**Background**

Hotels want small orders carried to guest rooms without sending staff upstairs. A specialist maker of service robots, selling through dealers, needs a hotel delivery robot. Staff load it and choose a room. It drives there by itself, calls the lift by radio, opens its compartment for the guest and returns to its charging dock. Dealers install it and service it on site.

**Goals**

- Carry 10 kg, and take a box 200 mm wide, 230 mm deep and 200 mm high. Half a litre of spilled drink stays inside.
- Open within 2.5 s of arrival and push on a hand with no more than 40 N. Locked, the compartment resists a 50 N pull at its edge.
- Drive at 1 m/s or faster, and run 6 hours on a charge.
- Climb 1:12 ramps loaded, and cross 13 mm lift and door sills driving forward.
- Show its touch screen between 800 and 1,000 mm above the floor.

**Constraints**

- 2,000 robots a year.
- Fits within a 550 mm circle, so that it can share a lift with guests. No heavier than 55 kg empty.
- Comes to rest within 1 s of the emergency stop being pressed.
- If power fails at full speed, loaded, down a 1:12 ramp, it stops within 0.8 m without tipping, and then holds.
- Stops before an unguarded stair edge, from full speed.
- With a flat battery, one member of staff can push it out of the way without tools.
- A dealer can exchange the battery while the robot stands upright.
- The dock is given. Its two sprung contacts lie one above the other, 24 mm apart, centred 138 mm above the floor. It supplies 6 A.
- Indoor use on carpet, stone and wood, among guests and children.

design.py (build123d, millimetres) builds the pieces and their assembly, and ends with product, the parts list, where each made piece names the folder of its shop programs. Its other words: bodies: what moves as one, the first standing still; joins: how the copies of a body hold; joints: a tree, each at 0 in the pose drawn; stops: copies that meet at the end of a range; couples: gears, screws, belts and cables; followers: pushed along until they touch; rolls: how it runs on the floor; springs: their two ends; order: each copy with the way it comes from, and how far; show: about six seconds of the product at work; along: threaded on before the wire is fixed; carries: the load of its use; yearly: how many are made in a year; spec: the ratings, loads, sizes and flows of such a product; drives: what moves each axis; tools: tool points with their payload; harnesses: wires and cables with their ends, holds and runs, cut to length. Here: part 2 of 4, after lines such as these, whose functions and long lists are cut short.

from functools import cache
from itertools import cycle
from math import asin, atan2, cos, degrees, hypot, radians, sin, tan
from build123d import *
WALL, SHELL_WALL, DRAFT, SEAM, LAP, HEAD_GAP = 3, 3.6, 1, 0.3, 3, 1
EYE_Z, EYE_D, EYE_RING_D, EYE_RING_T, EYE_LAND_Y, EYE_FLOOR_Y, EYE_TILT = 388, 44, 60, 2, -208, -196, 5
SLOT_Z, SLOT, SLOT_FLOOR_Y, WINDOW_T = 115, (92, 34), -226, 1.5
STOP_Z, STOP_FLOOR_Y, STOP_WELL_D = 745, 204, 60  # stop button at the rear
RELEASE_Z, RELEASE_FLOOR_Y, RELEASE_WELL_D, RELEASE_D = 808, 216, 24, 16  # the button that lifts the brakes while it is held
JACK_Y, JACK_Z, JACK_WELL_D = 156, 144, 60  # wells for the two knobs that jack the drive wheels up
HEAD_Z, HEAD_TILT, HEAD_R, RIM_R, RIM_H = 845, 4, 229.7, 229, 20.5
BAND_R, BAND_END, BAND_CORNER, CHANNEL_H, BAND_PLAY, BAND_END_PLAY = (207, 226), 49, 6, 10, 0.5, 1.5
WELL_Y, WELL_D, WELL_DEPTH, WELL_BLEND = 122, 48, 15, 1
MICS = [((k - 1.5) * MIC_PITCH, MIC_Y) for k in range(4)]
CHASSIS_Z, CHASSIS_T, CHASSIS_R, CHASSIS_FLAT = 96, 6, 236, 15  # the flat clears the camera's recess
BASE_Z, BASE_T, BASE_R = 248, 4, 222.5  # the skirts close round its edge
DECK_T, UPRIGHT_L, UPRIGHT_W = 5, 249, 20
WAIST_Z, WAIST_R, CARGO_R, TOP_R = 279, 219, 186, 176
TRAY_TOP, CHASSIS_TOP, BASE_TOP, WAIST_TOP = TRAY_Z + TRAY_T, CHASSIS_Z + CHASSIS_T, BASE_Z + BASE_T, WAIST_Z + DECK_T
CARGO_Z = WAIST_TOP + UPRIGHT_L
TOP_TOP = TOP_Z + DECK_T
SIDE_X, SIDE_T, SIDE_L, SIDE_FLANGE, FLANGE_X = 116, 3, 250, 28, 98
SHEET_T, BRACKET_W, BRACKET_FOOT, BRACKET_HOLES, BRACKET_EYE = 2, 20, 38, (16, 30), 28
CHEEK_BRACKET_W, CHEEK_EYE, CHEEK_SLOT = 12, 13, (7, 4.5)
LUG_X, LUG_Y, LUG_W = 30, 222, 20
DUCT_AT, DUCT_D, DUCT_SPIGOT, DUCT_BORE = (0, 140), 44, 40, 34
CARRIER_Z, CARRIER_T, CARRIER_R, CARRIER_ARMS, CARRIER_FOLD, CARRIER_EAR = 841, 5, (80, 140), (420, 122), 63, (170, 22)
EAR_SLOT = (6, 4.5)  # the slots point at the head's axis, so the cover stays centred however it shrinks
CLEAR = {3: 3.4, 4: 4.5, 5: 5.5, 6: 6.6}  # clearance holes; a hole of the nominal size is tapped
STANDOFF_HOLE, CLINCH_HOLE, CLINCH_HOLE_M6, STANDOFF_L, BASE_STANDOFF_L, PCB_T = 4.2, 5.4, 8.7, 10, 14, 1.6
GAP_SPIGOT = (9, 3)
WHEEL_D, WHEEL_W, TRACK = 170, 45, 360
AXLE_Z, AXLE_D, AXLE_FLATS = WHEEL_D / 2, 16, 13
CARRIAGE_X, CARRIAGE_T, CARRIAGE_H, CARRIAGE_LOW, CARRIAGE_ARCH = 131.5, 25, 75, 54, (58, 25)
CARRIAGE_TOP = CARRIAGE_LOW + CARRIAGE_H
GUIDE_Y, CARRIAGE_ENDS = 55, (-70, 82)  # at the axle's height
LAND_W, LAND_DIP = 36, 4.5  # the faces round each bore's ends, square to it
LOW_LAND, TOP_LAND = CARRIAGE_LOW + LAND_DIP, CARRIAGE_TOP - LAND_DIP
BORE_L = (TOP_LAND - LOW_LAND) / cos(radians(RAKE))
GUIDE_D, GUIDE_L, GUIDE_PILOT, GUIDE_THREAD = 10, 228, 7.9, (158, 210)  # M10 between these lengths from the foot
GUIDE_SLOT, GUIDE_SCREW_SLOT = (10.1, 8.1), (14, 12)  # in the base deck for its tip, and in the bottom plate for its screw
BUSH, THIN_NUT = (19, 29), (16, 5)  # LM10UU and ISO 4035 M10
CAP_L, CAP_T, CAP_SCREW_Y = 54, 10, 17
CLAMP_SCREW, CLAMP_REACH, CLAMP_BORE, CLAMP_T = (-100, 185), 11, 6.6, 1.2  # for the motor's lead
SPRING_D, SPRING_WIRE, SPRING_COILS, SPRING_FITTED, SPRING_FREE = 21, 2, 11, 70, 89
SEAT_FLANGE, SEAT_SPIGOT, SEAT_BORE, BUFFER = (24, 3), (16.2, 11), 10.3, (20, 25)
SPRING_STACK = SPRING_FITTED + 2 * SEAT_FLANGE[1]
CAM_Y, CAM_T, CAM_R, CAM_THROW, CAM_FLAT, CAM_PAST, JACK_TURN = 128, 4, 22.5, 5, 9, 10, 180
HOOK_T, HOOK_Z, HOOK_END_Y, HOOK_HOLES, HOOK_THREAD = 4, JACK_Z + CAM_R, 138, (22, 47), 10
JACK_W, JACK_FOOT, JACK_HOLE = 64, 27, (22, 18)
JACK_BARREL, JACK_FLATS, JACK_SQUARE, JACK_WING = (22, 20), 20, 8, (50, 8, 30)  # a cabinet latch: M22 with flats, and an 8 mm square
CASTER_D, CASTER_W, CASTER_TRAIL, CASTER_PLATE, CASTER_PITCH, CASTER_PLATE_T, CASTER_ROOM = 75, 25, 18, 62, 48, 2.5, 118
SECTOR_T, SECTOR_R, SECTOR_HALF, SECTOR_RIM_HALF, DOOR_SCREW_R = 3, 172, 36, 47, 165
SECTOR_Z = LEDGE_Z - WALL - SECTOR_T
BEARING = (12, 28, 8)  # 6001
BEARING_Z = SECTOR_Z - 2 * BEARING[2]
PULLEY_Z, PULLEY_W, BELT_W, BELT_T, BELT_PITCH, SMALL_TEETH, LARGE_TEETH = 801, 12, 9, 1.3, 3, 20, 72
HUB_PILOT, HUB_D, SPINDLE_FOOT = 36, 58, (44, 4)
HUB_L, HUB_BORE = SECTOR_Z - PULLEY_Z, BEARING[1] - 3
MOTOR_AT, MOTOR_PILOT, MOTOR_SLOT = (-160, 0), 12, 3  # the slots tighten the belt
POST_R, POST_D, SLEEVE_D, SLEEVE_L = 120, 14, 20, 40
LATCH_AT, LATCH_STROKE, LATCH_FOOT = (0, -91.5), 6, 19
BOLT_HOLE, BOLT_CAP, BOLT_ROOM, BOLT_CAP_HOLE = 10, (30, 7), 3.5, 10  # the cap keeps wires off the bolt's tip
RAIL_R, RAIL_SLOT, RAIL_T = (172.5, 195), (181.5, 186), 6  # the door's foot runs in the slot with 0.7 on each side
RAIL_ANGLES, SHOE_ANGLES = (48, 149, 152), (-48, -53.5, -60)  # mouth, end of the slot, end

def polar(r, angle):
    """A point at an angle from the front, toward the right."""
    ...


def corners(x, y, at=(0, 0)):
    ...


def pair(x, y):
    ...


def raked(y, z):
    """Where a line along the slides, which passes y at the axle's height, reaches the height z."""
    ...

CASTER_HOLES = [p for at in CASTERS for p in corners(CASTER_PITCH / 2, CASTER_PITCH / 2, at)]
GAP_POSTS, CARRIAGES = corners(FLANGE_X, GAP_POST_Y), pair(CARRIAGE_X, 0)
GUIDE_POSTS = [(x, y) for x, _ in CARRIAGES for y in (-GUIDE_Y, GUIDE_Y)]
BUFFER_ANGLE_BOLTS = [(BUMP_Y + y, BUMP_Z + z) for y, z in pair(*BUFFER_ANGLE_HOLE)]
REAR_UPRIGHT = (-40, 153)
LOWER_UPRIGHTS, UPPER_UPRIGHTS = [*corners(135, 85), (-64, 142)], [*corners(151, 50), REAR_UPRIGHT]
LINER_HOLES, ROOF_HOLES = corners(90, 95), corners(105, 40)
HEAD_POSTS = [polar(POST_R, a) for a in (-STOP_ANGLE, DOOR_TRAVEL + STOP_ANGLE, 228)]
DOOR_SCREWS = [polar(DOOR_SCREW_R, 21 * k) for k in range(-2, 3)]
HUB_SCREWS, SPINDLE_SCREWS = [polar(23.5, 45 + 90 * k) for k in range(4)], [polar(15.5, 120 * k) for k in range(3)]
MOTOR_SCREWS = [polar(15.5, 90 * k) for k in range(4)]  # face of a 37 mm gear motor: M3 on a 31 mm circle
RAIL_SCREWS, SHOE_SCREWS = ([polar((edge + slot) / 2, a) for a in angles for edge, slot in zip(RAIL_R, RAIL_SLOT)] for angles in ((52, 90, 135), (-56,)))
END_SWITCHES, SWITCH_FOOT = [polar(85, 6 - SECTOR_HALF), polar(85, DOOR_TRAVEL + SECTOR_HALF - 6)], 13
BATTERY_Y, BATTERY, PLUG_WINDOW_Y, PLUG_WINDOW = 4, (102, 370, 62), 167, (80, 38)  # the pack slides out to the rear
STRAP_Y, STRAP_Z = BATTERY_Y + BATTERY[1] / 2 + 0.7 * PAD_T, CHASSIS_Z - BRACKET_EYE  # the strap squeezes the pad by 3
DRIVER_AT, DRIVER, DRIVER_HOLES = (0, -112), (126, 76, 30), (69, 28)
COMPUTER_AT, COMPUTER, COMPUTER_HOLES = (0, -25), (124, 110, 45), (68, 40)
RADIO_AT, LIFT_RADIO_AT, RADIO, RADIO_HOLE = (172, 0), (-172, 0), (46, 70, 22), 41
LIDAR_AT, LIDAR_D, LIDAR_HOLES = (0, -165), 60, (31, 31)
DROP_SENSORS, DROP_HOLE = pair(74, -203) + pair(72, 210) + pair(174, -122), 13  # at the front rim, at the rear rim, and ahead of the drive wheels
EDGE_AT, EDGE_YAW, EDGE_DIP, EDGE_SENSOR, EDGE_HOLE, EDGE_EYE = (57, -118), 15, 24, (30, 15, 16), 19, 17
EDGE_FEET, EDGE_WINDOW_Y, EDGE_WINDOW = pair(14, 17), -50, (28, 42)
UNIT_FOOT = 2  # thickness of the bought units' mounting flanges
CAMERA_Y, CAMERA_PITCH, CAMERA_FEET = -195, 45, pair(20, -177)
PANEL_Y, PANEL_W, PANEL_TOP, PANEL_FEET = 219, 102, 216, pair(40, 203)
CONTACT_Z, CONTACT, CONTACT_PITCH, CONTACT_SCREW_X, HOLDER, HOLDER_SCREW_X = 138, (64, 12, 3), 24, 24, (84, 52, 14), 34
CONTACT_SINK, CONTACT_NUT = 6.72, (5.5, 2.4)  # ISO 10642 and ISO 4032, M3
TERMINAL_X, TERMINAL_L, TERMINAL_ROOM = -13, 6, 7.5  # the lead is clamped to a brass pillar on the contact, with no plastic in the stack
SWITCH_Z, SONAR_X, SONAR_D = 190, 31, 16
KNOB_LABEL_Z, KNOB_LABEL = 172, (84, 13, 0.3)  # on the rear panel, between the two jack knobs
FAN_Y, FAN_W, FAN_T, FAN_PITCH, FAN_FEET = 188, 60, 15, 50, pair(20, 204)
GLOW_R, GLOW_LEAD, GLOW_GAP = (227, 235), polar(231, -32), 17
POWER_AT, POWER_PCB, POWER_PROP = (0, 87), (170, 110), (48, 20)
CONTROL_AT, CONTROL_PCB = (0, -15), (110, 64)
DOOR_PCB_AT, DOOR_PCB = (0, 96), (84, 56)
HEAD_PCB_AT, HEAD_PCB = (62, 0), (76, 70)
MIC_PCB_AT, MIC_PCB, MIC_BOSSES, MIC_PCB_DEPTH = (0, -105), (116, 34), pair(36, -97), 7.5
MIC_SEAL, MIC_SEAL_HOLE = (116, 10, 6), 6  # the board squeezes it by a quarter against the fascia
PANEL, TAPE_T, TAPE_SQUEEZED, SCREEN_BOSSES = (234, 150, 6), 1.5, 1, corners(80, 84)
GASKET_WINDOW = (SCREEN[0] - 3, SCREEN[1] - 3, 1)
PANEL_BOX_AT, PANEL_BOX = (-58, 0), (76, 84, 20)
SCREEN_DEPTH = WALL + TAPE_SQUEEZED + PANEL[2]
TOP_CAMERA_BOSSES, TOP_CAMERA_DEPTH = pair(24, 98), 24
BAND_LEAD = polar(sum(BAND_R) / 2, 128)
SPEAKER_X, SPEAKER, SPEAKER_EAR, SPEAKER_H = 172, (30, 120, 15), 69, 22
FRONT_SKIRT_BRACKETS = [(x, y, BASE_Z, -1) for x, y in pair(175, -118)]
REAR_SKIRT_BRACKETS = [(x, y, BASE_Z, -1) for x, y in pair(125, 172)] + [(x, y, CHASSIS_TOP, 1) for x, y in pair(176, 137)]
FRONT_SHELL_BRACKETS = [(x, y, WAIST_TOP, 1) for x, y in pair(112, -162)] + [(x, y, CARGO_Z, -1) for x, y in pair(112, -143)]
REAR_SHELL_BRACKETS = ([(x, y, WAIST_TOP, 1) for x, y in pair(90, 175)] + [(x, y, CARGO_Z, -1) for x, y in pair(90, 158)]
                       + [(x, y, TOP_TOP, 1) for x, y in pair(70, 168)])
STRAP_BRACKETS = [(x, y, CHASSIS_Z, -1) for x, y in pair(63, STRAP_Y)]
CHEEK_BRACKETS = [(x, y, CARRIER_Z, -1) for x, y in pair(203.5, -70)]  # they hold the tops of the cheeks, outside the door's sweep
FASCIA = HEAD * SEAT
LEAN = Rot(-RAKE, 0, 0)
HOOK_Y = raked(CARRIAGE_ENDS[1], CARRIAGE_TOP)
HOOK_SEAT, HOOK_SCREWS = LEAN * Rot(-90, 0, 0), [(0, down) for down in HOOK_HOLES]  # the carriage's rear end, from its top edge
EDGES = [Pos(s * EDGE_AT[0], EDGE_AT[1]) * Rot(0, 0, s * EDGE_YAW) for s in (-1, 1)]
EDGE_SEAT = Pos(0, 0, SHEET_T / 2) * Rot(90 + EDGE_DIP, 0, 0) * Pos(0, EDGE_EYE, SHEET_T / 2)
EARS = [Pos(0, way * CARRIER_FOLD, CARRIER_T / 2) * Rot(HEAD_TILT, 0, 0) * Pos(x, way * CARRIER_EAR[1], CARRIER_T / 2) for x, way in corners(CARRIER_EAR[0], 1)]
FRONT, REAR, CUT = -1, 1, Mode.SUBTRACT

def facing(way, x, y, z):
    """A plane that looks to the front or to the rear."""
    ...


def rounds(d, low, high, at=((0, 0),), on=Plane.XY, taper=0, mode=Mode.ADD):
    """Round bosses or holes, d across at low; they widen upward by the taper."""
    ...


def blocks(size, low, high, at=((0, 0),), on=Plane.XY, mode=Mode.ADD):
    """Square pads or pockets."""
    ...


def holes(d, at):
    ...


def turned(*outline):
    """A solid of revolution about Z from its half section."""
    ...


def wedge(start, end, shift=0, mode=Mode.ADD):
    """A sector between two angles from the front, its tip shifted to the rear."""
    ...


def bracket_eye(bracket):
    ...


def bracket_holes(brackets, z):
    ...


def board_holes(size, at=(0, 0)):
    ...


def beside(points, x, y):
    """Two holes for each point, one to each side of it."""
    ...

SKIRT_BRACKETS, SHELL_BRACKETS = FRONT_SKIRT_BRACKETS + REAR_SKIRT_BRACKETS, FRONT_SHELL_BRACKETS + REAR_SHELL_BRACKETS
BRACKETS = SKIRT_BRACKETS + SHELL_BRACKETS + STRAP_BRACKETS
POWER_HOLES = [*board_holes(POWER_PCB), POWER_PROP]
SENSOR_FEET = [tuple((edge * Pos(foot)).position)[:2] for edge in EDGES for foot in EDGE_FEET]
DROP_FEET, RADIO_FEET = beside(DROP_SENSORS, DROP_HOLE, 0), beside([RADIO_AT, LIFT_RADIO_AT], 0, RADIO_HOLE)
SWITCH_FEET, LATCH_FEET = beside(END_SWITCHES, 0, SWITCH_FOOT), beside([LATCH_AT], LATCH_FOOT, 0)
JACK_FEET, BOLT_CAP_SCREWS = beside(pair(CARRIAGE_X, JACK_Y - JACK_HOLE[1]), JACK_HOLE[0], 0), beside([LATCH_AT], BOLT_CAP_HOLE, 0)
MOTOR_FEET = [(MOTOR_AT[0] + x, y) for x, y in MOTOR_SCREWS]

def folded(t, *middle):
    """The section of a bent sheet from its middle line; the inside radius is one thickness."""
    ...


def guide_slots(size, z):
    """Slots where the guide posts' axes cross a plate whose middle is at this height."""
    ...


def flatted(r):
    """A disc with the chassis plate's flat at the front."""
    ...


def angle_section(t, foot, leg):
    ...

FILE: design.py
def make_cheek_bracket():
    """It stands like a shell bracket; its leg ends in a half round."""
    r = CHEEK_BRACKET_W / 2
    with BuildPart() as part:
        extrude(Plane.YZ.rotated((0, 0, 180)) * angle_section(SHEET_T, BRACKET_FOOT, CHEEK_EYE), r, both=True)
        rounds(2 * r, 0, SHEET_T, [(0, CHEEK_EYE)], Plane.XZ)
        rounds(CLEAR[4], 0, SHEET_T, [(0, -reach) for reach in BRACKET_HOLES], mode=CUT)
        with BuildSketch(Plane.XZ.shift_origin((0, 0, CHEEK_EYE))):
            SlotOverall(*CHEEK_SLOT, rotation=90)
        extrude(amount=SHEET_T, mode=CUT)
    return part.part


def make_sensor_bracket():
    """Its leg leans forward by the edge sensor's dip."""
    t, leg = SHEET_T, EDGE_EYE + 8
    section = folded(t, (EDGE_FEET[0][1] + 7, t / 2), (0, t / 2), (-leg * sin(radians(EDGE_DIP)), t / 2 + leg * cos(radians(EDGE_DIP))))
    with BuildPart() as part:
        extrude(Plane.YZ * section, EDGE_HOLE + 5, both=True)
        rounds(CLEAR[4], 0, t, EDGE_FEET, mode=CUT)
        rounds(3, -t - 1, 1, pair(EDGE_HOLE, 0), Plane(EDGE_SEAT), mode=CUT)
    return part.part


def make_camera_bracket():
    eye = SLOT_Z - CHASSIS_TOP
    with BuildPart() as part:
        extrude(Plane.YZ * angle_section(SHEET_T, 26, eye + 10), CAMERA_PITCH / 2 + 8, both=True)
        rounds(CLEAR[4], 0, SHEET_T, [(x, y - CAMERA_Y) for x, y in CAMERA_FEET], mode=CUT)
        rounds(CLEAR[3], -SHEET_T, 0, pair(CAMERA_PITCH / 2, eye), Plane.XZ, mode=CUT)
    return part.part


FAN_EYE = FAN_W / 2 + 10


def make_fan_bracket():
    with BuildPart() as part:
        extrude(Plane.YZ * angle_section(SHEET_T, 23, FAN_EYE + FAN_W / 2 + 2), FAN_W / 2 + 2, both=True)
        rounds(CLEAR[4], 0, SHEET_T, [(x, y - FAN_Y) for x, y in FAN_FEET], mode=CUT)
        rounds(FAN_W - 6, -SHEET_T, 0, [(0, FAN_EYE)], Plane.XZ, mode=CUT)
        rounds(CLINCH_HOLE, -SHEET_T, 0, corners(FAN_PITCH / 2, FAN_PITCH / 2, (0, FAN_EYE)), Plane.XZ, mode=CUT)  # 60 mm fan, holes on 50 mm
    return part.part


def make_rear_panel():
    face = Plane.XZ.shift_origin((0, 0, -CHASSIS_TOP))
    with BuildPart() as part:
        extrude(Plane.YZ.rotated((0, 0, 180)) * angle_section(SHEET_T, 23, PANEL_TOP - CHASSIS_TOP), PANEL_W / 2, both=True)
        rounds(CLEAR[4], 0, SHEET_T, [(x, y - PANEL_Y) for x, y in PANEL_FEET], mode=CUT)
        with BuildSketch(face):
            with Locations((0, CONTACT_Z)):
                RectangleRounded(56, 42, 4)
            with Locations((0, SWITCH_Z)):
                Rectangle(19.2, 12.9)  # standard rocker switch cut-out
            with Locations(pair(SONAR_X, SWITCH_Z)):
                Circle(SONAR_D / 2 + 0.15)
            with Locations(pair(HOLDER_SCREW_X, CONTACT_Z)):
                Circle(CLEAR[3] / 2)
        extrude(amount=SHEET_T, mode=CUT)
    return part.part


def make_charging_contact():
    with BuildPart() as part:
        with BuildSketch():
            SlotOverall(*CONTACT[:2])
        extrude(amount=CONTACT[2])
        with Locations([(x, 0, CONTACT[2]) for x in (-CONTACT_SCREW_X, TERMINAL_X, CONTACT_SCREW_X)]):
            CounterSinkHole(CLEAR[3] / 2, CONTACT_SINK / 2, counter_sink_angle=90)
    return part.part


def make_base_deck():
    with BuildPart() as part:
        with BuildSketch():
            Circle(BASE_R)
            holes(DUCT_SPIGOT + 0.3, [DUCT_AT])
            holes(GAP_SPIGOT[0] + 0.3, GAP_POSTS)
            guide_slots(GUIDE_SLOT, BASE_Z + BASE_T / 2)
            holes(4, bracket_holes(SKIRT_BRACKETS, BASE_Z))
        extrude(amount=BASE_T)
    return part.part


def make_waist_deck():
    with BuildPart() as part:
        with BuildSketch():
            Circle(WAIST_R)
            holes(DUCT_SPIGOT + 0.3, [DUCT_AT])
            holes(LIDAR_D + 1, [LIDAR_AT])
            with Locations([edge * Pos(0, EDGE_WINDOW_Y) for edge in EDGES]):
                RectangleRounded(*EDGE_WINDOW, 4, mode=CUT)
            holes(GAP_SPIGOT[0] + 0.3, GAP_POSTS)
            holes(CLEAR[6], LOWER_UPRIGHTS)
            holes(4, bracket_holes(SHELL_BRACKETS, WAIST_TOP) + corners(*COMPUTER_HOLES, COMPUTER_AT) + FAN_FEET + SENSOR_FEET)
            holes(3, corners(*LIDAR_HOLES, LIDAR_AT) + RADIO_FEET)
        extrude(amount=DECK_T)
    return part.part


def trunk_notch():
    """The way for the trunk cable behind the rear upright."""
    with Locations((REAR_UPRIGHT[0], REAR_UPRIGHT[1] + UPRIGHT_W / 2 + 20)):
        RectangleRounded(32, 40, 8, mode=CUT)


def make_cargo_deck():
    with BuildPart() as part:
        with BuildSketch() as outline:
            for angles in (RAIL_ANGLES, SHOE_ANGLES):
                wedge(min(angles), max(angles))
            with Locations(Rot(0, 0, 90)):
                Circle(RAIL_R[1], mode=Mode.INTERSECT)
                Circle(CARGO_R)
            fillet(outline.vertices().filter_by(lambda v: abs(v.X) > 1), 3)
            trunk_notch()
            holes(CLEAR[6], LOWER_UPRIGHTS + UPPER_UPRIGHTS)
            holes(4, bracket_holes(SHELL_BRACKETS, CARGO_Z) + LINER_HOLES)
            holes(3, RAIL_SCREWS + SHOE_SCREWS)
        extrude(amount=DECK_T)
    return part.part


def make_top_deck():
    with BuildPart() as part:
        with BuildSketch():
            Circle(TOP_R)
            with Locations(MOTOR_AT):
                Circle(26)
            with Locations(Vector(UPPER_UPRIGHTS[2]) + (-12, 19)):  # for the motor's lead
                SlotOverall(44, 14, mode=CUT)
            trunk_notch()
            with Locations(MOTOR_AT):
                SlotCenterToCenter(MOTOR_SLOT, MOTOR_PILOT + 0.3, mode=CUT)
            with Locations(MOTOR_FEET):
                SlotCenterToCenter(MOTOR_SLOT, 3.6, mode=CUT)
            holes(CLEAR[6], UPPER_UPRIGHTS)
            holes(CLEAR[5], [(0, 0), *HEAD_POSTS])
            holes(4, bracket_holes(SHELL_BRACKETS, TOP_TOP) + ROOF_HOLES + SPINDLE_SCREWS)
            holes(3, SWITCH_FEET + LATCH_FEET)
            holes(STANDOFF_HOLE, board_holes(DOOR_PCB, DOOR_PCB_AT))
        extrude(amount=DECK_T)
    return part.part


def make_door_sector():
    with BuildSketch() as rim:
        wedge(-SECTOR_RIM_HALF, SECTOR_RIM_HALF)
        Circle(SECTOR_R - 22, mode=CUT)
    with BuildPart() as part:
        with BuildSketch() as outline:
            wedge(-SECTOR_HALF, SECTOR_HALF)
            add(rim.sketch)
            Circle(SECTOR_R, mode=Mode.INTERSECT)
            with Locations(Rot(0, 0, -90)):
                Circle(HUB_D / 2 + 3)
            fillet(outline.vertices(), 4)
            holes(HUB_BORE, [(0, 0)])  # its rim keeps the outer rings in the hub
            holes(BOLT_HOLE, [LATCH_AT])
            holes(CLEAR[4], HUB_SCREWS)
            holes(3, DOOR_SCREWS + BOLT_CAP_SCREWS)
        extrude(amount=SECTOR_T)
    return part.part


def door_guide(angles, screws):
    """A fork for the door's foot; its round tips lead the door in."""
    mouth, slot_end, end = angles
    with BuildSketch() as slot:
        wedge(*sorted((mouth / 2, slot_end)))
        with Locations(Rot(0, 0, 90)):
            Circle(RAIL_SLOT[1], mode=Mode.INTERSECT)
            Circle(RAIL_SLOT[0], mode=CUT)
    with BuildPart() as part:
        with BuildSketch() as outline:
            wedge(*sorted((mouth, end)))
            with Locations(Rot(0, 0, 90)):
                Circle(RAIL_R[1], mode=Mode.INTERSECT)
                Circle(RAIL_R[0], mode=CUT)
            add(slot.sketch, mode=CUT)
            tips = outline.vertices().sort_by_distance((*polar(RAIL_SLOT[0], mouth), 0))
            fillet(tips[4:], 2)
            fillet(outline.vertices().sort_by_distance(tips[0])[:4], 4)
            holes(CLEAR[3], screws)
        extrude(amount=RAIL_T)
    return part.part


def make_door_rail():
    return door_guide(RAIL_ANGLES, RAIL_SCREWS)


def make_door_shoe():
    return door_guide(SHOE_ANGLES, SHOE_SCREWS)


def make_head_carrier():
    """A ring with two arms, whose ears are bent to the head's tilt."""
    t, (x, reach) = CARRIER_T, CARRIER_EAR
    y, rise = CARRIER_FOLD + (reach + 9) * cos(radians(HEAD_TILT)), (reach + 9) * sin(radians(HEAD_TILT))
    section = folded(t, (-y, t / 2 - rise), (-CARRIER_FOLD, t / 2), (CARRIER_FOLD, t / 2), (y, t / 2 + rise))
    with BuildPart() as part:
        with BuildSketch() as outline:
            Circle(CARRIER_R[1])
            Rectangle(*CARRIER_ARMS)
            fillet(outline.vertices(), 6)
            Circle(CARRIER_R[0], mode=CUT)
            holes(CLEAR[5], HEAD_POSTS)
            holes(4, bracket_holes(CHEEK_BRACKETS, CARRIER_Z))
        extrude(amount=t)
        for side in (-x, x):
            extrude(Plane.YZ.offset(side) * section, 11, both=True)
        for ear in EARS:
            with BuildSketch(Plane(ear)):
                SlotOverall(*EAR_SLOT, rotation=degrees(atan2(ear.position.Y, ear.position.X)))
            extrude(amount=-t, mode=CUT)
    return part.part


def make_screen_plate():
    with BuildPart() as part:
        with BuildSketch() as outline:
            Rectangle(216, 116)
            with Locations(pair(SCREEN_BOSSES[1][0], 0)):
                Rectangle(14, 2 * SCREEN_BOSSES[3][1] + 12)
            with Locations(PANEL_BOX_AT):
                Rectangle(PANEL_BOX[0] + 1, PANEL_BOX[1] + 1, mode=CUT)
            fillet(outline.vertices(), 2)
            holes(CLEAR[3], SCREEN_BOSSES)
            holes(STANDOFF_HOLE, board_holes(HEAD_PCB, HEAD_PCB_AT))
        extrude(amount=SHEET_T)
    return part.part


def make_screen_gasket():
    with BuildPart() as part:
        with BuildSketch():
            RectangleRounded(*PANEL[:2], 3)
            RectangleRounded(*GASKET_WINDOW, mode=CUT)
        extrude(amount=TAPE_T)
    return part.part


def make_microphone_seal():
    with BuildPart() as part:
        with BuildSketch():
            RectangleRounded(*MIC_SEAL[:2], 2)
            holes(MIC_SEAL_HOLE, [(x, 0) for x, _ in MICS])
        extrude(amount=MIC_SEAL[2])
    return part.part


# ======== Machined pieces

AXLE_POCKET = AXLE_D + 0.1
CAP_THREAD, POST_THREAD, SPACER_THREAD, UPRIGHT_THREAD = 14, 12, 17, 16
GAP_L, TRAY_GAP_L, POST_L, SPACER_D = WAIST_Z - BASE_TOP, CHASSIS_Z - TRAY_TOP, CARRIER_Z - TOP_TOP, 16


def tapped(d, pitch, depth, at, on):
    """Blind threads from the plane downward, with the tap drill's run-out."""
    rounds(d, -depth, 0, at, on, mode=CUT)
    rounds(d - pitch, -depth - 3 * pitch, 0, at, on, mode=CUT)


def make_wheel_carriage():
    """It stands level on z = 0, under the axle; its bores and its ends lean by the rake."""
    ends = [[(raked(y, CARRIAGE_LOW + z), z) for z in (0, CARRIAGE_H)] for y in CARRIAGE_ENDS]
    with BuildPart() as part:
        with BuildSketch(Plane.YZ):
            Polygon(*ends[0][::-1], *ends[1], align=None)
        extrude(amount=CARRIAGE_T / 2, both=True)
        blocks((CARRIAGE_T, CARRIAGE_ARCH[0]), 0, CARRIAGE_ARCH[1], mode=CUT)
        blocks((CARRIAGE_T, AXLE_POCKET), 0, AXLE_Z + AXLE_FLATS / 2 - CARRIAGE_LOW, mode=CUT)
        for y in (-GUIDE_Y, GUIDE_Y):
            land = Plane(Pos(0, raked(y, LOW_LAND), LAND_DIP) * LEAN)
            for low in (-15, BORE_L):
                blocks((CARRIAGE_T, LAND_W), low, low + 15, on=land, mode=CUT)
            rounds(BUSH[0], 0, BORE_L, on=land, mode=CUT)  # H7 seats for LM10UU
        chamfer(part.edges().filter_by(GeomType.CIRCLE), 0.4)
        tapped(6, 1, CAP_THREAD, pair(CAP_SCREW_Y, 0), Plane.YX.offset(-CARRIAGE_ARCH[1]))
        tapped(5, 0.8, HOOK_THREAD, HOOK_SCREWS, Plane(Pos(0, HOOK_Y, CARRIAGE_H) * HOOK_SEAT))
    return part.part


def stepped(*steps, bore=0, edge=0.5):
    """A turned piece from its (diameter, top) steps, standing on z = 0, with chamfered ends."""
    with BuildPart() as part:
        for (d, top), low in zip(steps, (0, *[top for _, top in steps])):
            rounds(d, low, top)
        circles = part.edges().filter_by(GeomType.CIRCLE).group_by(Axis.Z)
        chamfer(circles[0] + circles[-1], edge)
        if bore:
            rounds(bore, 0, steps[-1][1], mode=CUT)
    return part.part


GAP_STEPS = (GAP_SPIGOT, (SPACER_D + 2, GAP_SPIGOT[1] + GAP_L), (GAP_SPIGOT[0], 2 * GAP_SPIGOT[1] + GAP_L))
DUCT_STEPS = ((DUCT_SPIGOT, BASE_T + 1), (DUCT_D, BASE_T + 1 + GAP_L), (DUCT_SPIGOT, BASE_T + GAP_L + DECK_T + 2))
HUB_STEPS = ((HUB_PILOT - 0.05, PULLEY_W), (HUB_D, HUB_L))
SPINDLE_PILOT = 3
SPINDLE_STEPS = tuple((d, z + SPINDLE_PILOT) for d, z in ((CLEAR[5] - 0.2, 0), SPINDLE_FOOT, (16, BEARING_Z - TOP_TOP), (BEARING[0], SECTOR_Z - TOP_TOP - 0.3)))


def make_gap_post():
    return stepped(*GAP_STEPS, bore=CLEAR[6])


def make_tray_spacer():
    with BuildPart() as part:
        add(stepped((SPACER_D, TRAY_GAP_L)))
        for end in (Plane.XY.offset(TRAY_GAP_L), Plane.YX):
            tapped(6, 1, SPACER_THREAD, [(0, 0)], end)
    return part.part


def make_guide_post():
    """Ground h6 shaft. Nuts on its thread wind the spring down, and its tip dowels the base deck."""
    r, tip, shoulder = GUIDE_D / 2, GUIDE_PILOT / 2, GUIDE_THREAD[1]
    with BuildPart() as part:
        add(turned((0, 0), (r - 0.5, 0), (r, 0.5), (r, shoulder - r + tip), (tip, shoulder), (tip, GUIDE_L - 0.5), (tip - 0.5, GUIDE_L), (0, GUIDE_L)))
        tapped(6, 1, SPACER_THREAD, [(0, 0)], Plane.YX)
    return part.part


def make_cable_duct():
    with BuildPart() as part:
        add(stepped(*DUCT_STEPS, bore=DUCT_BORE))
        chamfer(part.edges().filter_by(GeomType.CIRCLE).group_by(SortBy.RADIUS)[0], 1)
    return part.part


def make_head_post():
    with BuildPart() as part:
        add(stepped((POST_D, POST_L)))
        tapped(5, 0.8, POST_THREAD, [(0, 0)], Plane.XY.offset(POST_L))
        tapped(5, 0.8, POST_THREAD, [(0, 0)], Plane.YX)
    return part.part


def make_spring_seat():
    return stepped(SEAT_FLANGE, SEAT_SPIGOT, bore=SEAT_BORE)


def make_door_hub():
    with BuildPart() as part:
        add(stepped(*HUB_STEPS, bore=HUB_BORE))
        rounds(BEARING[1], HUB_L - 2 * BEARING[2], HUB_L, mode=CUT)  # H7 seat for two 6001
        chamfer(part.edges().filter_by(GeomType.CIRCLE).group_by(Axis.Z)[-1].sort_by(SortBy.RADIUS)[0], 0.5)
        rounds(CLEAR[4], PULLEY_W, HUB_L, HUB_SCREWS, mode=CUT)
    return part.part


def make_bolt_cap():
    with BuildPart() as part:
        add(stepped(BOLT_CAP))
        rounds(BOLT_HOLE, 0, BOLT_ROOM, mode=CUT)
        rounds(CLEAR[3], 0, BOLT_CAP[1], pair(BOLT_CAP_HOLE, 0), mode=CUT)
    return part.part


def make_door_spindle():
    with BuildPart() as part:
        add(stepped(*SPINDLE_STEPS))
        tapped(5, 0.8, POST_THREAD, [(0, 0)], Plane.XY.offset(SPINDLE_STEPS[-1][1]))
        rounds(CLEAR[4], 0, SPINDLE_STEPS[1][1], SPINDLE_SCREWS, mode=CUT)
    return part.part


def upright_section():
    """20 x 20 profile, slot 6."""
    half = UPRIGHT_W / 2
    with BuildSketch() as section:
        RectangleRounded(UPRIGHT_W, UPRIGHT_W, 1.5)
        with PolarLocations(0, 4):
            slot = [(half + 1, 3.1), (half - 1.8, 3.1), (half - 1.8, 5.5), (6.8, 5.5), (4.5, 3.2)]
            Polygon(*slot, *[(x, -y) for x, y in slot[::-1]], align=None, mode=CUT)
        holes(5, [(0, 0)])
    return section.sketch


def make_upright():
    with BuildPart() as part:
        extrude(upright_section(), UPRIGHT_L)
        for low in (0, UPRIGHT_L - UPRIGHT_THREAD):
            rounds(6, low, low + UPRIGHT_THREAD, mode=CUT)
    return part.part


def tube(d, bore, length):
    with BuildPart() as part:
        with BuildSketch():
            Circle(d / 2)
            Circle(bore / 2, mode=CUT)
        extrude(amount=length)
    return part.part


def make_spring():
    return tube(SPRING_D, SPRING_D - 2 * SPRING_WIRE, SPRING_FITTED)


def make_stop_sleeve():
    return tube(SLEEVE_D, POST_D, SLEEVE_L)


# ======== Bare circuit boards

def bare_board(size, *drilled):
    with BuildPart() as part:
        with BuildSketch():
            RectangleRounded(*size, 2)
            for d, at in drilled or [(3.2, board_holes(size))]:
                holes(d, at)
        extrude(amount=PCB_T)
    return part.part


def make_power_board():
    return bare_board(POWER_PCB, (3.2, POWER_HOLES))


def make_control_board():
    return bare_board(CONTROL_PCB)


def make_door_board():
    return bare_board(DOOR_PCB)


def make_head_board():
    return bare_board(HEAD_PCB)


def on_mic_board(points):
    return [(x, y - MIC_PCB_AT[1]) for x, y in points]


def make_microphone_board():
    return bare_board(MIC_PCB, (2.7, on_mic_board(MIC_BOSSES)))


# ======== Standard parts

PITCH = {3: 0.5, 4: 0.7, 5: 0.8, 6: 1}
CAP_HEADS, BUTTON_HEADS = {3: 5.5, 4: 7, 5: 8.5, 6: 10}, {3: 5.7, 4: 7.6, 5: 9.5, 6: 10.5}
CAP_KEYS, BUTTON_KEYS = {3: 2.5, 4: 3, 5: 4, 6: 5}, {3: 2, 4: 2.5, 5: 3, 6: 4}
FLANGE_HEADS = {4: 9.4, 6: 13.6}  # ISO 7380-2
STANDARDS = {"Cap": "ISO4762", "Button": "ISO7380", "Countersunk": "ISO10642", "Tapping": "TAPPING"}


@cache
def make_screw(name):
    """From a name such as "Cap screw M6x16"."""
    kind, _, size = name.split()
    d, length = map(float, size.lstrip("M").split("x"))
    shank = [(0, -length), (0.4 * d, -length), (d / 2, 0.1 * d - length)]
    if kind == "Cap":
        r, top, key = CAP_HEADS[d] / 2, d, CAP_KEYS[d]
        head = [(d / 2, 0), (r, 0), (r, 0.9 * d), (r - 0.1 * d, top)]
    elif kind == "Button":
        r, top, key = BUTTON_HEADS[d] / 2, 0.55 * d, BUTTON_KEYS[d]
        head = [(d / 2, 0), (r, 0), (r, 0.15 * top), (0.8 * r, 0.65 * top), (0.46 * r, top)]
    elif kind == "Flange":
        r, top, key = FLANGE_HEADS[d] / 2, 0.55 * d, BUTTON_KEYS[d]
        head = [(d / 2, 0), (r, 0), (r, 0.35 * top), (0.75 * r, 0.35 * top), (0.6 * r, 0.75 * top), (0.38 * r, top)]
    elif kind == "Countersunk":
        top, key = 0, BUTTON_KEYS[d]
        head = [(d / 2, -0.62 * d), (1.12 * d, 0)]
    else:  # a pan head; its six-lobe recess is drawn as a hexagon
        shank, top, key = [(0, -length), (0.1 * d, -length), (d / 2, 0.8 * d - length)], 0.83 * d, 0.6 * d
        head = [(d / 2, 0), (0.95 * d, 0), (0.95 * d, 0.48 * d), (0.62 * d, top)]
    with BuildPart() as part:
        add(turned(*shank, *head, (0, top)))
        with BuildSketch(Plane.XY.offset(top)):
            RegularPolygon(key / 2, 6, major_radius=False)
        extrude(amount=-0.35 * d, mode=CUT)
    return part.part


def make_nut(d, flats, high):
    with BuildPart() as part:
        with BuildSketch():
            RegularPolygon(flats / 2, 6, major_radius=False)
            holes(d, [(0, 0)])
        extrude(amount=high)
    return part.part


def flanged(flange, shank, bore):
    """A sleeve whose flange (diameter, height) stands on z = 0 and whose shank (diameter, length) points down."""
    with BuildPart() as part:
        rounds(flange[0], 0, flange[1])
        rounds(shank[0], -shank[1], 0)
        rounds(bore, -shank[1], flange[1], mode=CUT)
    return part.part


def make_buffer():
    with BuildPart() as part:
        rounds(BUFFER[0], 0, BUFFER[1])
        fillet(part.edges().sort_by(Axis.Z)[-1], 2)
        rounds(6, 0, 9, mode=CUT)
    return part.part


TIE_MOUNT = (19, 5)


def make_tie_mount():
    with BuildPart() as part:
        blocks((TIE_MOUNT[0], TIE_MOUNT[0]), 0, 1.5)
        blocks((10, 6), 1.5, TIE_MOUNT[1])
        blocks((5.5, 6), 1.5, 3.5, mode=CUT)
    return part.part


def make_cable_clamp():
    """A P-clip; its screw is the Z axis and the cable runs along Y."""
    eye = (CLAMP_REACH, CLAMP_BORE / 2 + CLAMP_T)
    with BuildPart() as part:
        with BuildSketch(Plane.XZ):
            Polygon((-5, 0), (CLAMP_REACH, 0), (CLAMP_REACH, 2 * CLAMP_T), (-5, 2 * CLAMP_T), align=None)
            with Locations(eye):
                Circle(eye[1])
            holes(CLAMP_BORE, [eye])
        extrude(amount=5, both=True)
        rounds(CLEAR[3], 0, 2 * CLAMP_T, mode=CUT)
    return part.part


# ======== Bought units. A socket is (plug, middle of its mouth, way out, way along its pins).

X, Y, Z = Vector(1, 0, 0), Vector(0, 1, 0), Vector(0, 0, 1)
SOCKETS = {
    "Wheel driver": {"supply": ("XT60", (22, 24, DRIVER[2]), Z, X), "logic": ("JST PH 9", (-24, 24, DRIVER[2]), Z, X),
                     "left phases": ("MR30", (52, -18, DRIVER[2]), Z, Y), "left sensors": ("JST PH 7", (52, 6, DRIVER[2]), Z, Y),
                     "right phases": ("MR30", (-52, -18, DRIVER[2]), Z, Y), "right sensors": ("JST PH 7", (-52, 6, DRIVER[2]), Z, Y)},
    "Battery": {"supply": ("XT60", (-16, PLUG_WINDOW_Y - BATTERY_Y, BATTERY[2]), Z, X),
                "thermistor": ("JST PH 2", (18, PLUG_WINDOW_Y - BATTERY_Y, BATTERY[2]), Z, X)},
    "Computer": {"supply": ("JST XH 4", (-14, COMPUTER[1] / 2, 22), Y, X), "screen": ("RJ45", (-44, COMPUTER[1] / 2, 22), Y, X),
                 "camera": ("USB-A", (16, COMPUTER[1] / 2, 22), Y, X), "fan": ("JST PH 2", (44, COMPUTER[1] / 2, 22), Y, X),
                 "lidar": ("JST XH 5", (0, -COMPUTER[1] / 2, 12), -Y, X), "sonar": ("JST PH 4", (30, -COMPUTER[1] / 2, 22), -Y, X),
                 "radio": ("JST PH 5", (COMPUTER[0] / 2, 0, 14), X, Y), "lift": ("JST PH 6", (-COMPUTER[0] / 2, 0, 14), -X, Y)},
    "Radio": {"port": ("JST PH 5", (-RADIO[0] / 2, 0, 14), -X, Y)},
    "Lift radio": {"port": ("JST PH 6", (RADIO[0] / 2, 0, 14), X, Y)},
    "Lidar": {"port": ("JST XH 5", (0, 27, 12), Y, X)},
    "Depth camera": {"port": ("USB-C", (36, -12, 12.5), Z, X)},
    "Drop sensor": {"port": ("JST PH 3", (0, 0, 14), Z, X)},
    "Edge sensor": {"port": ("JST PH 4", (0, EDGE_SENSOR[1] / 2, 7), Y, X)},
    "Front sonar": {"port": ("JST PH 4", (0, 0, -24), -Z, X)},
    "Rear sonar": {"port": ("JST PH 3", (0, 0, -20), -Z, X)},
    "Touch panel": {"head board": ("JST PH 7", (PANEL_BOX_AT[0] + PANEL_BOX[0] / 2, 0, -11), X, Y),
                    "network": ("RJ45", (-50, PANEL_BOX[1] / 2, -11), Y, X), "camera": ("JST PH 4", (-29, PANEL_BOX[1] / 2, -11), Y, X),
                    "microphones": ("JST PH 8", (-34, -PANEL_BOX[1] / 2, -11), -Y, -X)},
    "Top camera": {"port": ("JST PH 4", (0, -26, -5), -Y, X)},
}
PLUG_ROOM = {"XT60": (16, 8.7, 8), "MR30": (12.2, 6, 6), "RJ45": (11.9, 6.9, 13), "USB-A": (13, 5.5, 12), "USB-C": (9, 3.4, 6.5)}

def sockets(unit):
    for plug, at, out, row in SOCKETS[unit].values():
        pins = plug.split()[-1]
        room = PLUG_ROOM.get(plug) or ((2.5 * int(pins) + 2.6, 6, 5) if "XH" in plug else (2 * int(pins) + 2.1, 4.8, 4.5))
        blocks(room, -room[2], 0, on=Plane(at, x_dir=row, z_dir=out), mode=CUT)
        if plug == "XT60":
            rounds(4.3, -room[2], -0.5, pair(3.6, 0), Plane(at, x_dir=row, z_dir=out))


def make_hub_stator():
    """Axle, stator with its brake, and cable gland; Z points outward from the middle of the wheel."""
    shoulder = CARRIAGE_X + CARRIAGE_T / 2 - TRACK / 2
    with BuildPart() as part:
        rounds(AXLE_D, shoulder - CARRIAGE_T, shoulder)
        blocks((AXLE_FLATS, AXLE_D + 2), shoulder - CARRIAGE_T, shoulder, mode=Mode.INTERSECT)
        rounds(34, shoulder, -WHEEL_W / 2 - 0.2)
        rounds(20, -WHEEL_W / 2 - 0.2, 19.8)
        rounds(116, -12.8, 12.8)
        rounds(8, -12, 0, on=Plane(GLAND, z_dir=GLAND_WAY))
    return part.part


GLAND, GLAND_WAY, RIM_D = (0, -24, -31), (0, -1, 0), 136  # the lead runs forward along the carriage


def make_hub_rotor():
    with BuildPart() as part:
        rounds(RIM_D, -WHEEL_W / 2, WHEEL_W / 2)
        chamfer(part.edges().filter_by(GeomType.CIRCLE), 1.5)
        rounds(118, -13, 13, mode=CUT)
        rounds(20.06, -WHEEL_W / 2, 20, mode=CUT)
    return part.part


def tyre(d, bore, width, shoulder):
    with BuildPart() as part:
        rounds(d, -width / 2, width / 2)
        fillet(part.edges().filter_by(GeomType.CIRCLE), shoulder)
        rounds(bore, -width / 2, width / 2, mode=CUT)
    return part.part


def make_caster_plate():
    """With its race and king pin; z = 0 is the mounting face."""
    with BuildPart() as part:
        with BuildSketch():
            RectangleRounded(CASTER_PLATE, CASTER_PLATE, 6)
            holes(CLEAR[5], corners(CASTER_PITCH / 2, CASTER_PITCH / 2))
        extrude(amount=-CASTER_PLATE_T)
        rounds(42, -7, 0)
        rounds(12, -15.2, 0)
        rounds(20, -17, -15.2)
    return part.part


def make_caster_fork():
    axle, half = (CASTER_TRAIL, CASTER_D / 2 - CHASSIS_Z), CASTER_W / 2 + 0.3
    with BuildPart() as part:
        with BuildSketch(Plane.YZ) as cheek:
            Polygon((-14, -10), (axle[0] - 8, axle[1] - 9), (axle[0] + 11, axle[1] - 9), (14, -10), align=None)
            fillet(cheek.vertices().group_by(Axis.Y)[0], 7)
        extrude(amount=half + 2.5, both=True)
        blocks((2 * half, 100), -CHASSIS_Z, 0, mode=CUT)
        rounds(42, -15.1, -7.05)
        rounds(12.1, -16, 0, mode=CUT)
        rounds(8, -half - 4, half + 4, [axle], Plane.YZ)
    return part.part


def make_jack_barrel():
    """The latch's housing, with its two stops and their detents inside; z = 0 is the panel's face."""
    with BuildPart() as part:
        rounds(JACK_BARREL[0], -JACK_BARREL[1], 0)
        blocks((JACK_FLATS, JACK_W), -JACK_BARREL[1], 0, mode=Mode.INTERSECT)
        rounds(28, 0, 4)
        rounds(12.1, -JACK_BARREL[1], 4, mode=CUT)
    return part.part


CAM_SEAT, JACK_TIP = CAM_Y + CAM_T - JACK_Y, CAM_Y + 0.5 - JACK_Y


def make_jack_knob():
    with BuildPart() as part:
        with BuildSketch(Plane.XY.offset(8)):
            SlotOverall(*JACK_WING[:2], rotation=90)
        extrude(amount=JACK_WING[2] - 8)
        fillet(part.edges().group_by(Axis.Z)[-1], 2)
        rounds(24, 4.1, 12)
        rounds(12, CAM_SEAT, 4.1)
        rounds(15, CAM_SEAT, -JACK_BARREL[1] - 0.1)
        blocks((JACK_SQUARE, JACK_SQUARE), JACK_TIP, CAM_SEAT)
        rounds(6, JACK_TIP, JACK_TIP + 12, mode=CUT)
    return part.part


def make_battery():
    with BuildPart() as part:
        with BuildSketch():
            RectangleRounded(*BATTERY[:2], 8)
        extrude(amount=BATTERY[2])
        sockets("Battery")
    return part.part


def flanged_case(unit, size, feet, screw, fins=0):
    """An electronic unit's case on its mounting flange."""
    with BuildPart() as part:
        with BuildSketch():
            RectangleRounded(max(size[0], 2 * feet[-1][0] + 10), max(size[1], 2 * feet[-1][1] + 10), 3)
            holes(CLEAR[screw], feet)
        extrude(amount=UNIT_FOOT)
        with BuildSketch():
            RectangleRounded(*size[:2], 3)
        extrude(amount=size[2])
        if fins:
            blocks((5, size[1]), size[2] - 10, size[2], [(8 * (k - fins // 2), 0) for k in range(fins)], mode=CUT)
        sockets(unit)
    return part.part


def make_wheel_driver():
    return flanged_case("Wheel driver", DRIVER, corners(*DRIVER_HOLES), 4)


def make_computer():
    return flanged_case("Computer", COMPUTER, corners(*COMPUTER_HOLES), 4, fins=13)


def make_radio(unit, aerials):
    with BuildPart() as part:
        add(flanged_case(unit, RADIO, beside([(0, 0)], 0, RADIO_HOLE), 3))
        rounds(10, RADIO[2], RADIO[2] + 108, [(0, y) for y in aerials], taper=-0.6)
    return part.part


def make_lidar():
    """It hangs head down through the waist deck."""
    with BuildPart() as part:
        add(flanged_case("Lidar", (54, 54, 19), corners(*LIDAR_HOLES), 3))
        rounds(LIDAR_D, 3 - GAP_L - DECK_T, 0)
        fillet(part.edges().sort_by(Axis.Z)[0], 3)
    return part.part


def make_depth_camera():
    with BuildPart() as part:
        with BuildSketch(Plane.XZ):
            RectangleRounded(90, 25, 3)
        extrude(amount=25)
        rounds(9, 24, 25, [(x, 0) for x in (-30, -12, 4, 30)], Plane.XZ, mode=CUT)
        rounds(3, 0, 5, pair(CAMERA_PITCH / 2, 0), Plane.XZ, mode=CUT)
        sockets("Depth camera")
    return part.part


def make_drop_sensor():
    with BuildPart() as part:
        add(flanged_case("Drop sensor", (18, 16, 14), pair(DROP_HOLE, 0), 3))
        rounds(11, -CHASSIS_T, 0)
    return part.part


def make_edge_sensor():
    with BuildPart() as part:
        add(flanged_case("Edge sensor", EDGE_SENSOR, pair(EDGE_HOLE, 0), 3))
        rounds(8, EDGE_SENSOR[2] - 1, EDGE_SENSOR[2], pair(6, 0), mode=CUT)
    return part.part


def make_sonar(unit, face, barrel):
    with BuildPart() as part:
        rounds(face, 0, 2)
        chamfer(part.edges().sort_by(Axis.Z)[-1], 1)
        rounds(barrel, SOCKETS[unit]["port"][1][2], 0)
        sockets(unit)
    return part.part


def make_knob_label():
    with BuildPart() as part:
        with BuildSketch():
            RectangleRounded(*KNOB_LABEL[:2], 2)
        extrude(amount=KNOB_LABEL[2])
    return part.part


def make_main_switch():
    with BuildPart() as part:
        blocks((21, 15), 0, 2)
        blocks((19, 12.7), -11, 0)
        blocks((0.8, 4.8), -17, -11, pair(3.5, 0))
        with BuildSketch(Plane.XZ):  # its barbs spring out behind the panel
            Polygon((9.5, -8), (10.1, -SHEET_T), (9.5, -SHEET_T), align=None)
            mirror(about=Plane.YZ)
        extrude(amount=3, both=True)
        with BuildSketch(Plane.XZ):
            Polygon((-8, 2), (8, 2), (8, 5), (-8, 3), align=None)
        extrude(amount=5, both=True)
    return part.part


STOP_BARREL, STOP_BLOCK = 18, (30, 30, 22)


def make_stop_button():
    with BuildPart() as part:
        rounds(40, 14, 25)
        fillet(part.edges().sort_by(Axis.Z)[-1], 6)
        rounds(29, 0, 14)
        rounds(22, -STOP_BARREL, 0)
    return part.part


def make_stop_contacts():
    with BuildPart() as part:
        blocks(STOP_BLOCK, -STOP_BARREL - STOP_BLOCK[2], -STOP_BARREL + 5)
        rounds(22.1, -STOP_BARREL, 0, mode=CUT)
    return part.part


RELEASE_BARREL = 20


def make_release_button():
    with BuildPart() as part:
        rounds(19, 0, 2)
        chamfer(part.edges().sort_by(Axis.Z)[-1], 1)
        rounds(12, 2, 4)
        rounds(RELEASE_D, -RELEASE_BARREL, 0)
        blocks((0.5, 2.8), -RELEASE_BARREL - 6, -RELEASE_BARREL, pair(3.5, 0))
    return part.part


def make_floor_light():
    with BuildPart() as part:
        with BuildSketch():
            add(flatted(GLOW_R[1]))
            add(flatted(GLOW_R[0]), mode=CUT)
            wedge(180 - GLOW_GAP, 180 + GLOW_GAP, mode=CUT)  # the battery's way out
        extrude(amount=2.5)
        rounds(6, 0, 10, [GLOW_LEAD])
    return part.part


def make_band_leds():
    r = sum(BAND_R) / 2
    with BuildPart() as part:
        with BuildSketch():
            Circle(r + 4)
            Circle(r - 4, mode=CUT)
            wedge(-BAND_END - 5, BAND_END + 5, mode=CUT)
        extrude(amount=2)
        rounds(5, -WALL - 1, 0, [BAND_LEAD])
    return part.part


GEARMOTOR, MOTOR_BOSS, SHAFT_D, SHAFT_L, SHAFT_FLAT = (37, 92), 6, 6, 21, 2.5


def make_door_motor():
    """Gearbox, motor and encoder hang below the mounting face z = 0."""
    with BuildPart() as part:
        rounds(GEARMOTOR[0], -27, 0)
        rounds(GEARMOTOR[0] - 2, -GEARMOTOR[1], -27)
        rounds(MOTOR_PILOT, 0, MOTOR_BOSS)
        rounds(SHAFT_D + 0.06, -12, MOTOR_BOSS, mode=CUT)
        rounds(3, -6, 0, MOTOR_SCREWS, mode=CUT)
    return part.part


def make_motor_shaft():
    with BuildPart() as part:
        rounds(SHAFT_D, -11.9, SHAFT_L)
        blocks((2, SHAFT_D), MOTOR_BOSS + 1, SHAFT_L, [(-SHAFT_FLAT - 1, 0)], mode=CUT)
    return part.part


def pulley_r(teeth):
    """Over the tips of an HTD 3M pulley."""
    return teeth * BELT_PITCH / radians(360) - 0.38


def pulley(teeth):
    r = pulley_r(teeth)
    with BuildPart() as part:
        with BuildSketch():
            Circle(r)
            with PolarLocations(r - 0.3, teeth):
                Circle(0.95, mode=CUT)
        extrude(amount=PULLEY_W)
    return part.part


def make_motor_pulley():
    with BuildPart() as part:
        add(pulley(SMALL_TEETH))
        for low in (0, PULLEY_W - 1):
            rounds(2 * pulley_r(SMALL_TEETH) + 5, low, low + 1)
        rounds(15, -7, 0)
        rounds(SHAFT_D + 0.02, -7, PULLEY_W, mode=CUT)
        rounds(3, -8, 0, [(0, -3.5)], Plane.YZ, mode=CUT)
    return part.part


def make_door_pulley():
    with BuildPart() as part:
        add(pulley(LARGE_TEETH))
        rounds(HUB_PILOT, 0, PULLEY_W, mode=CUT)
        rounds(4, 0, PULLEY_W, HUB_SCREWS, mode=CUT)
    return part.part


def make_belt():
    # its teeth, which mesh with both pulleys, are left off
    lean = degrees(asin((pulley_r(LARGE_TEETH) - pulley_r(SMALL_TEETH)) / -MOTOR_AT[0]))
    with BuildPart() as part:
        with BuildSketch():
            for more, mode in ((BELT_T, Mode.ADD), (0, CUT)):
                large = [Vector(polar(pulley_r(LARGE_TEETH) + more, a)) for a in (-lean, 90, 180 + lean)]
                small = [Vector(polar(pulley_r(SMALL_TEETH) + more, a)) + MOTOR_AT for a in (180 + lean, 270, -lean)]
                with BuildLine():
                    ThreePointArc(*large)
                    Line(large[2], small[0])
                    ThreePointArc(*small)
                    Line(small[2], large[0])
                make_face(mode=mode)
        extrude(amount=BELT_W)
    return part.part


LATCH, END_SWITCH = (28, 24, 28), (17, 17, SECTOR_Z - TOP_TOP - 2)
BOLT_TAB, BOLT_TAB_Z = (5, 24, 2), 23  # the hand release points to the rear, under the sector; it is reached with the rear shell unscrewed


def make_latch_solenoid():
    with BuildPart() as part:
        blocks(LATCH, 0, LATCH[2])
        blocks((2 * LATCH_FOOT + 9, LATCH[1]), 0, UNIT_FOOT)
        rounds(CLEAR[3], 0, UNIT_FOOT, pair(LATCH_FOOT, 0), mode=CUT)
        rounds(8.1, 4, LATCH[2], mode=CUT)
        rounds(11.1, 4, 12 + LATCH_STROKE, mode=CUT)
        blocks((BOLT_TAB[0] + 0.4, BOLT_TAB[1]), BOLT_TAB_Z - LATCH_STROKE - 0.5, BOLT_TAB_Z + BOLT_TAB[2] + 0.5, [(0, BOLT_TAB[1] / 2)], mode=CUT)
    return part.part


def make_latch_bolt():
    with BuildPart() as part:
        rounds(11, 4 + LATCH_STROKE, 12 + LATCH_STROKE)
        rounds(8, 12, SECTOR_Z + SECTOR_T + 1.5 - TOP_TOP)
        chamfer(part.edges().sort_by(Axis.Z)[-1], 1)
        blocks(BOLT_TAB, BOLT_TAB_Z, BOLT_TAB_Z + BOLT_TAB[2], [(0, BOLT_TAB[1] / 2)])
    return part.part


def make_end_switch():
    with BuildPart() as part:
        blocks(END_SWITCH, 0, END_SWITCH[2])
        blocks((END_SWITCH[0], 2 * SWITCH_FOOT + 8), 0, UNIT_FOOT)
        rounds(CLEAR[3], 0, UNIT_FOOT, beside([(0, 0)], 0, SWITCH_FOOT), mode=CUT)
    return part.part


def make_touch_panel():
    with BuildPart() as part:
        with BuildSketch():
            RectangleRounded(*PANEL[:2], 3)
        extrude(amount=PANEL[2])
        with BuildSketch():
            with Locations(PANEL_BOX_AT):
                RectangleRounded(*PANEL_BOX[:2], 2)
        extrude(amount=-PANEL_BOX[2])
        sockets("Touch panel")
    return part.part


def make_top_camera():
    ears = [(x, y - WELL_Y) for x, y in TOP_CAMERA_BOSSES]
    with BuildPart() as part:
        with BuildSketch():
            RectangleRounded(30, 38, 2)
            with Locations((0, ears[0][1])):
                RectangleRounded(2 * ears[1][0] + 10, 12, 2)
            holes(3.2, ears)
        extrude(amount=-PCB_T)
        rounds(14, 0, TOP_CAMERA_DEPTH - WELL_DEPTH - 0.5)
        blocks((13, 8), -8.5, -PCB_T, [(0, -22)])
        sockets("Top camera")
    return part.part


def make_speaker():
    """A closed box; z = 0 is the top of its ears."""
    with BuildPart() as part:
        with BuildSketch(Plane.XY.offset(5)):
            RectangleRounded(*SPEAKER[:2], 4)
        extrude(amount=-SPEAKER[2])
        with BuildSketch(Plane.XY.offset(5)):
            SlotOverall(SPEAKER[1] - 10, SPEAKER[0] - 6, rotation=90)
        extrude(amount=-1.5, mode=CUT)
        with BuildSketch():
            SlotCenterToCenter(2 * SPEAKER_EAR, 9, rotation=90)
            holes(3.2, beside([(0, 0)], 0, SPEAKER_EAR))
        extrude(amount=-UNIT_FOOT)
    return part.part


def make_fan():
    with BuildPart() as part:
        with BuildSketch():
            RectangleRounded(FAN_W, FAN_W, 4)
            holes(FAN_W - 3, [(0, 0)])
            holes(CLEAR[4], corners(FAN_PITCH / 2, FAN_PITCH / 2))
        extrude(amount=FAN_T)
        blocks((FAN_W, 3), 0, 2)
        blocks((3, FAN_W), 0, 2)
        rounds(25, 0, FAN_T - 1)
        with Locations([Rot(0, 0, 360 / 7 * k) * Pos(19, 0, 8) for k in range(7)]):
            Box(16, 13, 1, rotation=(40, 0, 0))
    return part.part


# ======== Where the copies stand. Of each pair the first is on the robot's right (-x), the second on its left.

SIDES = {"right": -1, "left": 1}
WHEELS = [Pos(s * TRACK / 2, 0, AXLE_Z) * Rot(0, 90 * s, 0) for s in SIDES.values()]
CAP_Z = AXLE_Z - AXLE_FLATS / 2 - CAP_T
BOARD_Z = CHASSIS_Z + BASE_STANDOFF_L
NUT_BRACKETS = REAR_SKIRT_BRACKETS + REAR_SHELL_BRACKETS + STRAP_BRACKETS
FAN_AT, FAN_HOLES = facing(FRONT, 0, FAN_Y, WAIST_TOP + FAN_EYE).location, corners(FAN_PITCH / 2, FAN_PITCH / 2)
OVER = Rot(0, 180, 0)
HOLDER_AT = facing(REAR, 0, PANEL_Y, CONTACT_Z).location
STOP_AT = facing(REAR, 0, STOP_FLOOR_Y, STOP_Z).location
RELEASE_AT = facing(REAR, 0, RELEASE_FLOOR_Y, RELEASE_Z).location
HOOKS = [Pos(x, HOOK_Y, CARRIAGE_TOP) for x, _ in CARRIAGES]
JACKS = [facing(REAR, x, JACK_Y, JACK_Z).location for x, _ in CARRIAGES]
CAMS = [jack * Pos(0, 0, CAM_Y - JACK_Y) for jack in JACKS]
STRAP_AT = facing(REAR, 0, STRAP_Y, STRAP_Z).location
CLAMPS = [Plane((s * SIDE_X, *CLAMP_SCREW), x_dir=-Y, z_dir=X * s).location for s in SIDES.values()]
PLACES = {
    "Battery-1": Pos(0, BATTERY_Y, TRAY_TOP),
    "Wheel driver-1": Pos(*DRIVER_AT, CHASSIS_TOP),
    "Computer-1": Pos(*COMPUTER_AT, WAIST_TOP),
    "Radio-1": Pos(*RADIO_AT, WAIST_TOP),
    "Lift radio-1": Pos(*LIFT_RADIO_AT, WAIST_TOP),
    "Lidar-1": Pos(*LIDAR_AT, WAIST_TOP),
    "Depth camera-1": Pos(0, CAMERA_Y, SLOT_Z),
    **{f"Drop sensor-{k}": Pos(*at, CHASSIS_TOP) for k, at in enumerate(DROP_SENSORS, 1)},
    **{f"Edge sensor-{k}": Pos(0, 0, WAIST_TOP) * edge * EDGE_SEAT for k, edge in enumerate(EDGES, 1)},
    "Front sonar-1": facing(FRONT, 0, EYE_FLOOR_Y, EYE_Z).location,
    **{f"Rear sonar-{k}": facing(REAR, x, y, SWITCH_Z).location for k, (x, y) in enumerate(pair(SONAR_X, PANEL_Y), 1)},
    "Touch panel-1": FASCIA * Pos(0, 0, -SCREEN_DEPTH),
    "Top camera-1": FASCIA * Pos(0, WELL_Y, -TOP_CAMERA_DEPTH),
}
RING_FACE, WAVE_WASHER = HOLDER[2] - TERMINAL_L, (7, 3.2, 0.5)  # the rings lie between pillar and washer, which are drawn touching
ALONG_Y = Rot(0, 0, 90)


def on_chassis(x, y, turn=ALONG_Y):
    return "Chassis plate-1", Pos(x, y, CHASSIS_TOP) * turn


def on_side(side, y, z):
    s = SIDES[side]
    return f"Side plate-{list(SIDES).index(side) + 1}", Plane((s * (SIDE_X - SIDE_T), y, z), x_dir=Y, z_dir=X * -s).location


MOUNTS = {  # tie mounts: what they stick to, and their place, with X along the cable
    "sonar front": on_side("right", 30, 160), "sonar rear": on_side("right", 105, 160),
    "drive rear": on_side("left", 10, 155), "drive front": on_side("left", -40, 160),
    "camera deck": ("Base deck-1", Pos(45, -160, BASE_Z) * Rot(0, 0, 60) * OVER),
    "camera front": on_side("left", -50, 218), "camera rear": on_side("left", 45, 218),
    **{f"{side} brake": on_chassis(71 * s, -15) for side, s in SIDES.items()},
    **{f"{side} loom": on_chassis(76 * s, -60) for side, s in SIDES.items()},
    **{f"{side} front": on_chassis(111 * s, -150, Rot()) for side, s in SIDES.items()},
    "dock": on_chassis(-56, 172, Rot(0, 0, 30)), "panel": ("Rear panel-1", facing(FRONT, 0, PANEL_Y - SHEET_T, 170).location),
    "fan": ("Waist deck-1", Pos(48, 105, WAIST_TOP) * ALONG_Y), "door motor": ("Top deck-1", Pos(-90, 104, TOP_TOP)),
    "latch side": ("Top deck-1", Pos(52, 5, TOP_TOP) * ALONG_Y), "latch front": ("Top deck-1", Pos(24, -54, TOP_TOP)),
    "computer": ("Waist deck-1", Pos(-10, 80, WAIST_TOP) * ALONG_Y),
    "edge middle": ("Waist deck-1", Pos(0, -108, WAIST_TOP)), "edge front": ("Waist deck-1", Pos(86, -60, WAIST_TOP) * ALONG_Y),
    "edge rear": ("Waist deck-1", Pos(86, 55, WAIST_TOP) * ALONG_Y), "edge base": on_side("left", 78, 192),
    "speaker": ("Touch panel-1", PLACES["Touch panel-1"] * Pos(-36, -25, -PANEL_BOX[2]) * OVER),
}


def above(points, z, frame=Location()):
    return [frame * Pos(x, y, z) for x, y in points]


def below(points, z, frame=Location()):
    return [frame * Pos(x, y, z) * OVER for x, y in points]


def outward(x, points, way=1):
    """On both sides, with Z pointing away from the middle; the points are (y, z)."""
    return [Pos(s * x, y, z) * Rot(0, 90 * s * way, 0) for s in SIDES.values() for y, z in points]


def on_guides(z, along=0):
    """On each guide post's axis, so far along it from the height z."""
    return [Pos(x, raked(y, z), z) * LEAN * Pos(0, 0, along) for x, y in GUIDE_POSTS]


def each_side(x, y, z):
    return [Pos(s * x, y, z) * Rot(0, 0, 90 - 90 * s) for s in SIDES.values()]


def on_eyes(brackets, way, depth):
    return [facing(way, *bracket_eye(b)).offset(depth).location for b in brackets]


def bracket_places(brackets):
    return [Pos(x, y, z) * Rot(0, 0, 0 if y > 0 else 180) * Rot(0, 90 - 90 * up, 0) for x, y, z, up in brackets]


CLINCH_NUTS = [  # the sheet, and where the nut stands on it
    *[(f"Shell bracket-{BRACKETS.index(b) + 1}", at) for b, at in zip(NUT_BRACKETS, on_eyes(NUT_BRACKETS, FRONT, SHEET_T))],
    *[("Fan bracket-1", at) for at in below(FAN_HOLES, -SHEET_T, FAN_AT)],
    *[("Bottom plate-1", at) for at in above(pair(LUG_X, -LUG_Y), TRAY_TOP)],
]
SIDE_NUTS = [(f"Side plate-{1 if at.position.X < 0 else 2}", at) for at in outward(SIDE_X - SIDE_T, BUFFER_ANGLE_BOLTS, -1) + below(GAP_POSTS, BASE_Z - SIDE_T)]
INSERTS = [  # the moulding, and the mouth of its boss
    *[("Front shell-1", at) for at in on_eyes(FRONT_SHELL_BRACKETS + CHEEK_BRACKETS, REAR, 0)],
    *[("Front skirt-1", at) for at in on_eyes(FRONT_SKIRT_BRACKETS, REAR, 0)],
    *[("Head cover-1", Pos(0, 0, CARRIER_Z) * ear * OVER) for ear in EARS],
]
BUSHES = [at for ends in zip(on_guides(LOW_LAND), on_guides(TOP_LAND, -BUSH[1])) for at in ends]
SPRING_FEET, PRELOAD_NUTS = on_guides(TOP_LAND, SEAT_FLANGE[1]), on_guides(TOP_LAND, SPRING_STACK)

# In the running gear, the frame and the drives, screws that clamp only metal are set with medium threadlocker.
FIXINGS = {  # what is fastened: its screw, and where the screws stand
    "casters": ("Button screw M5x8", below(CASTER_HOLES, CHASSIS_Z - CASTER_PLATE_T)),
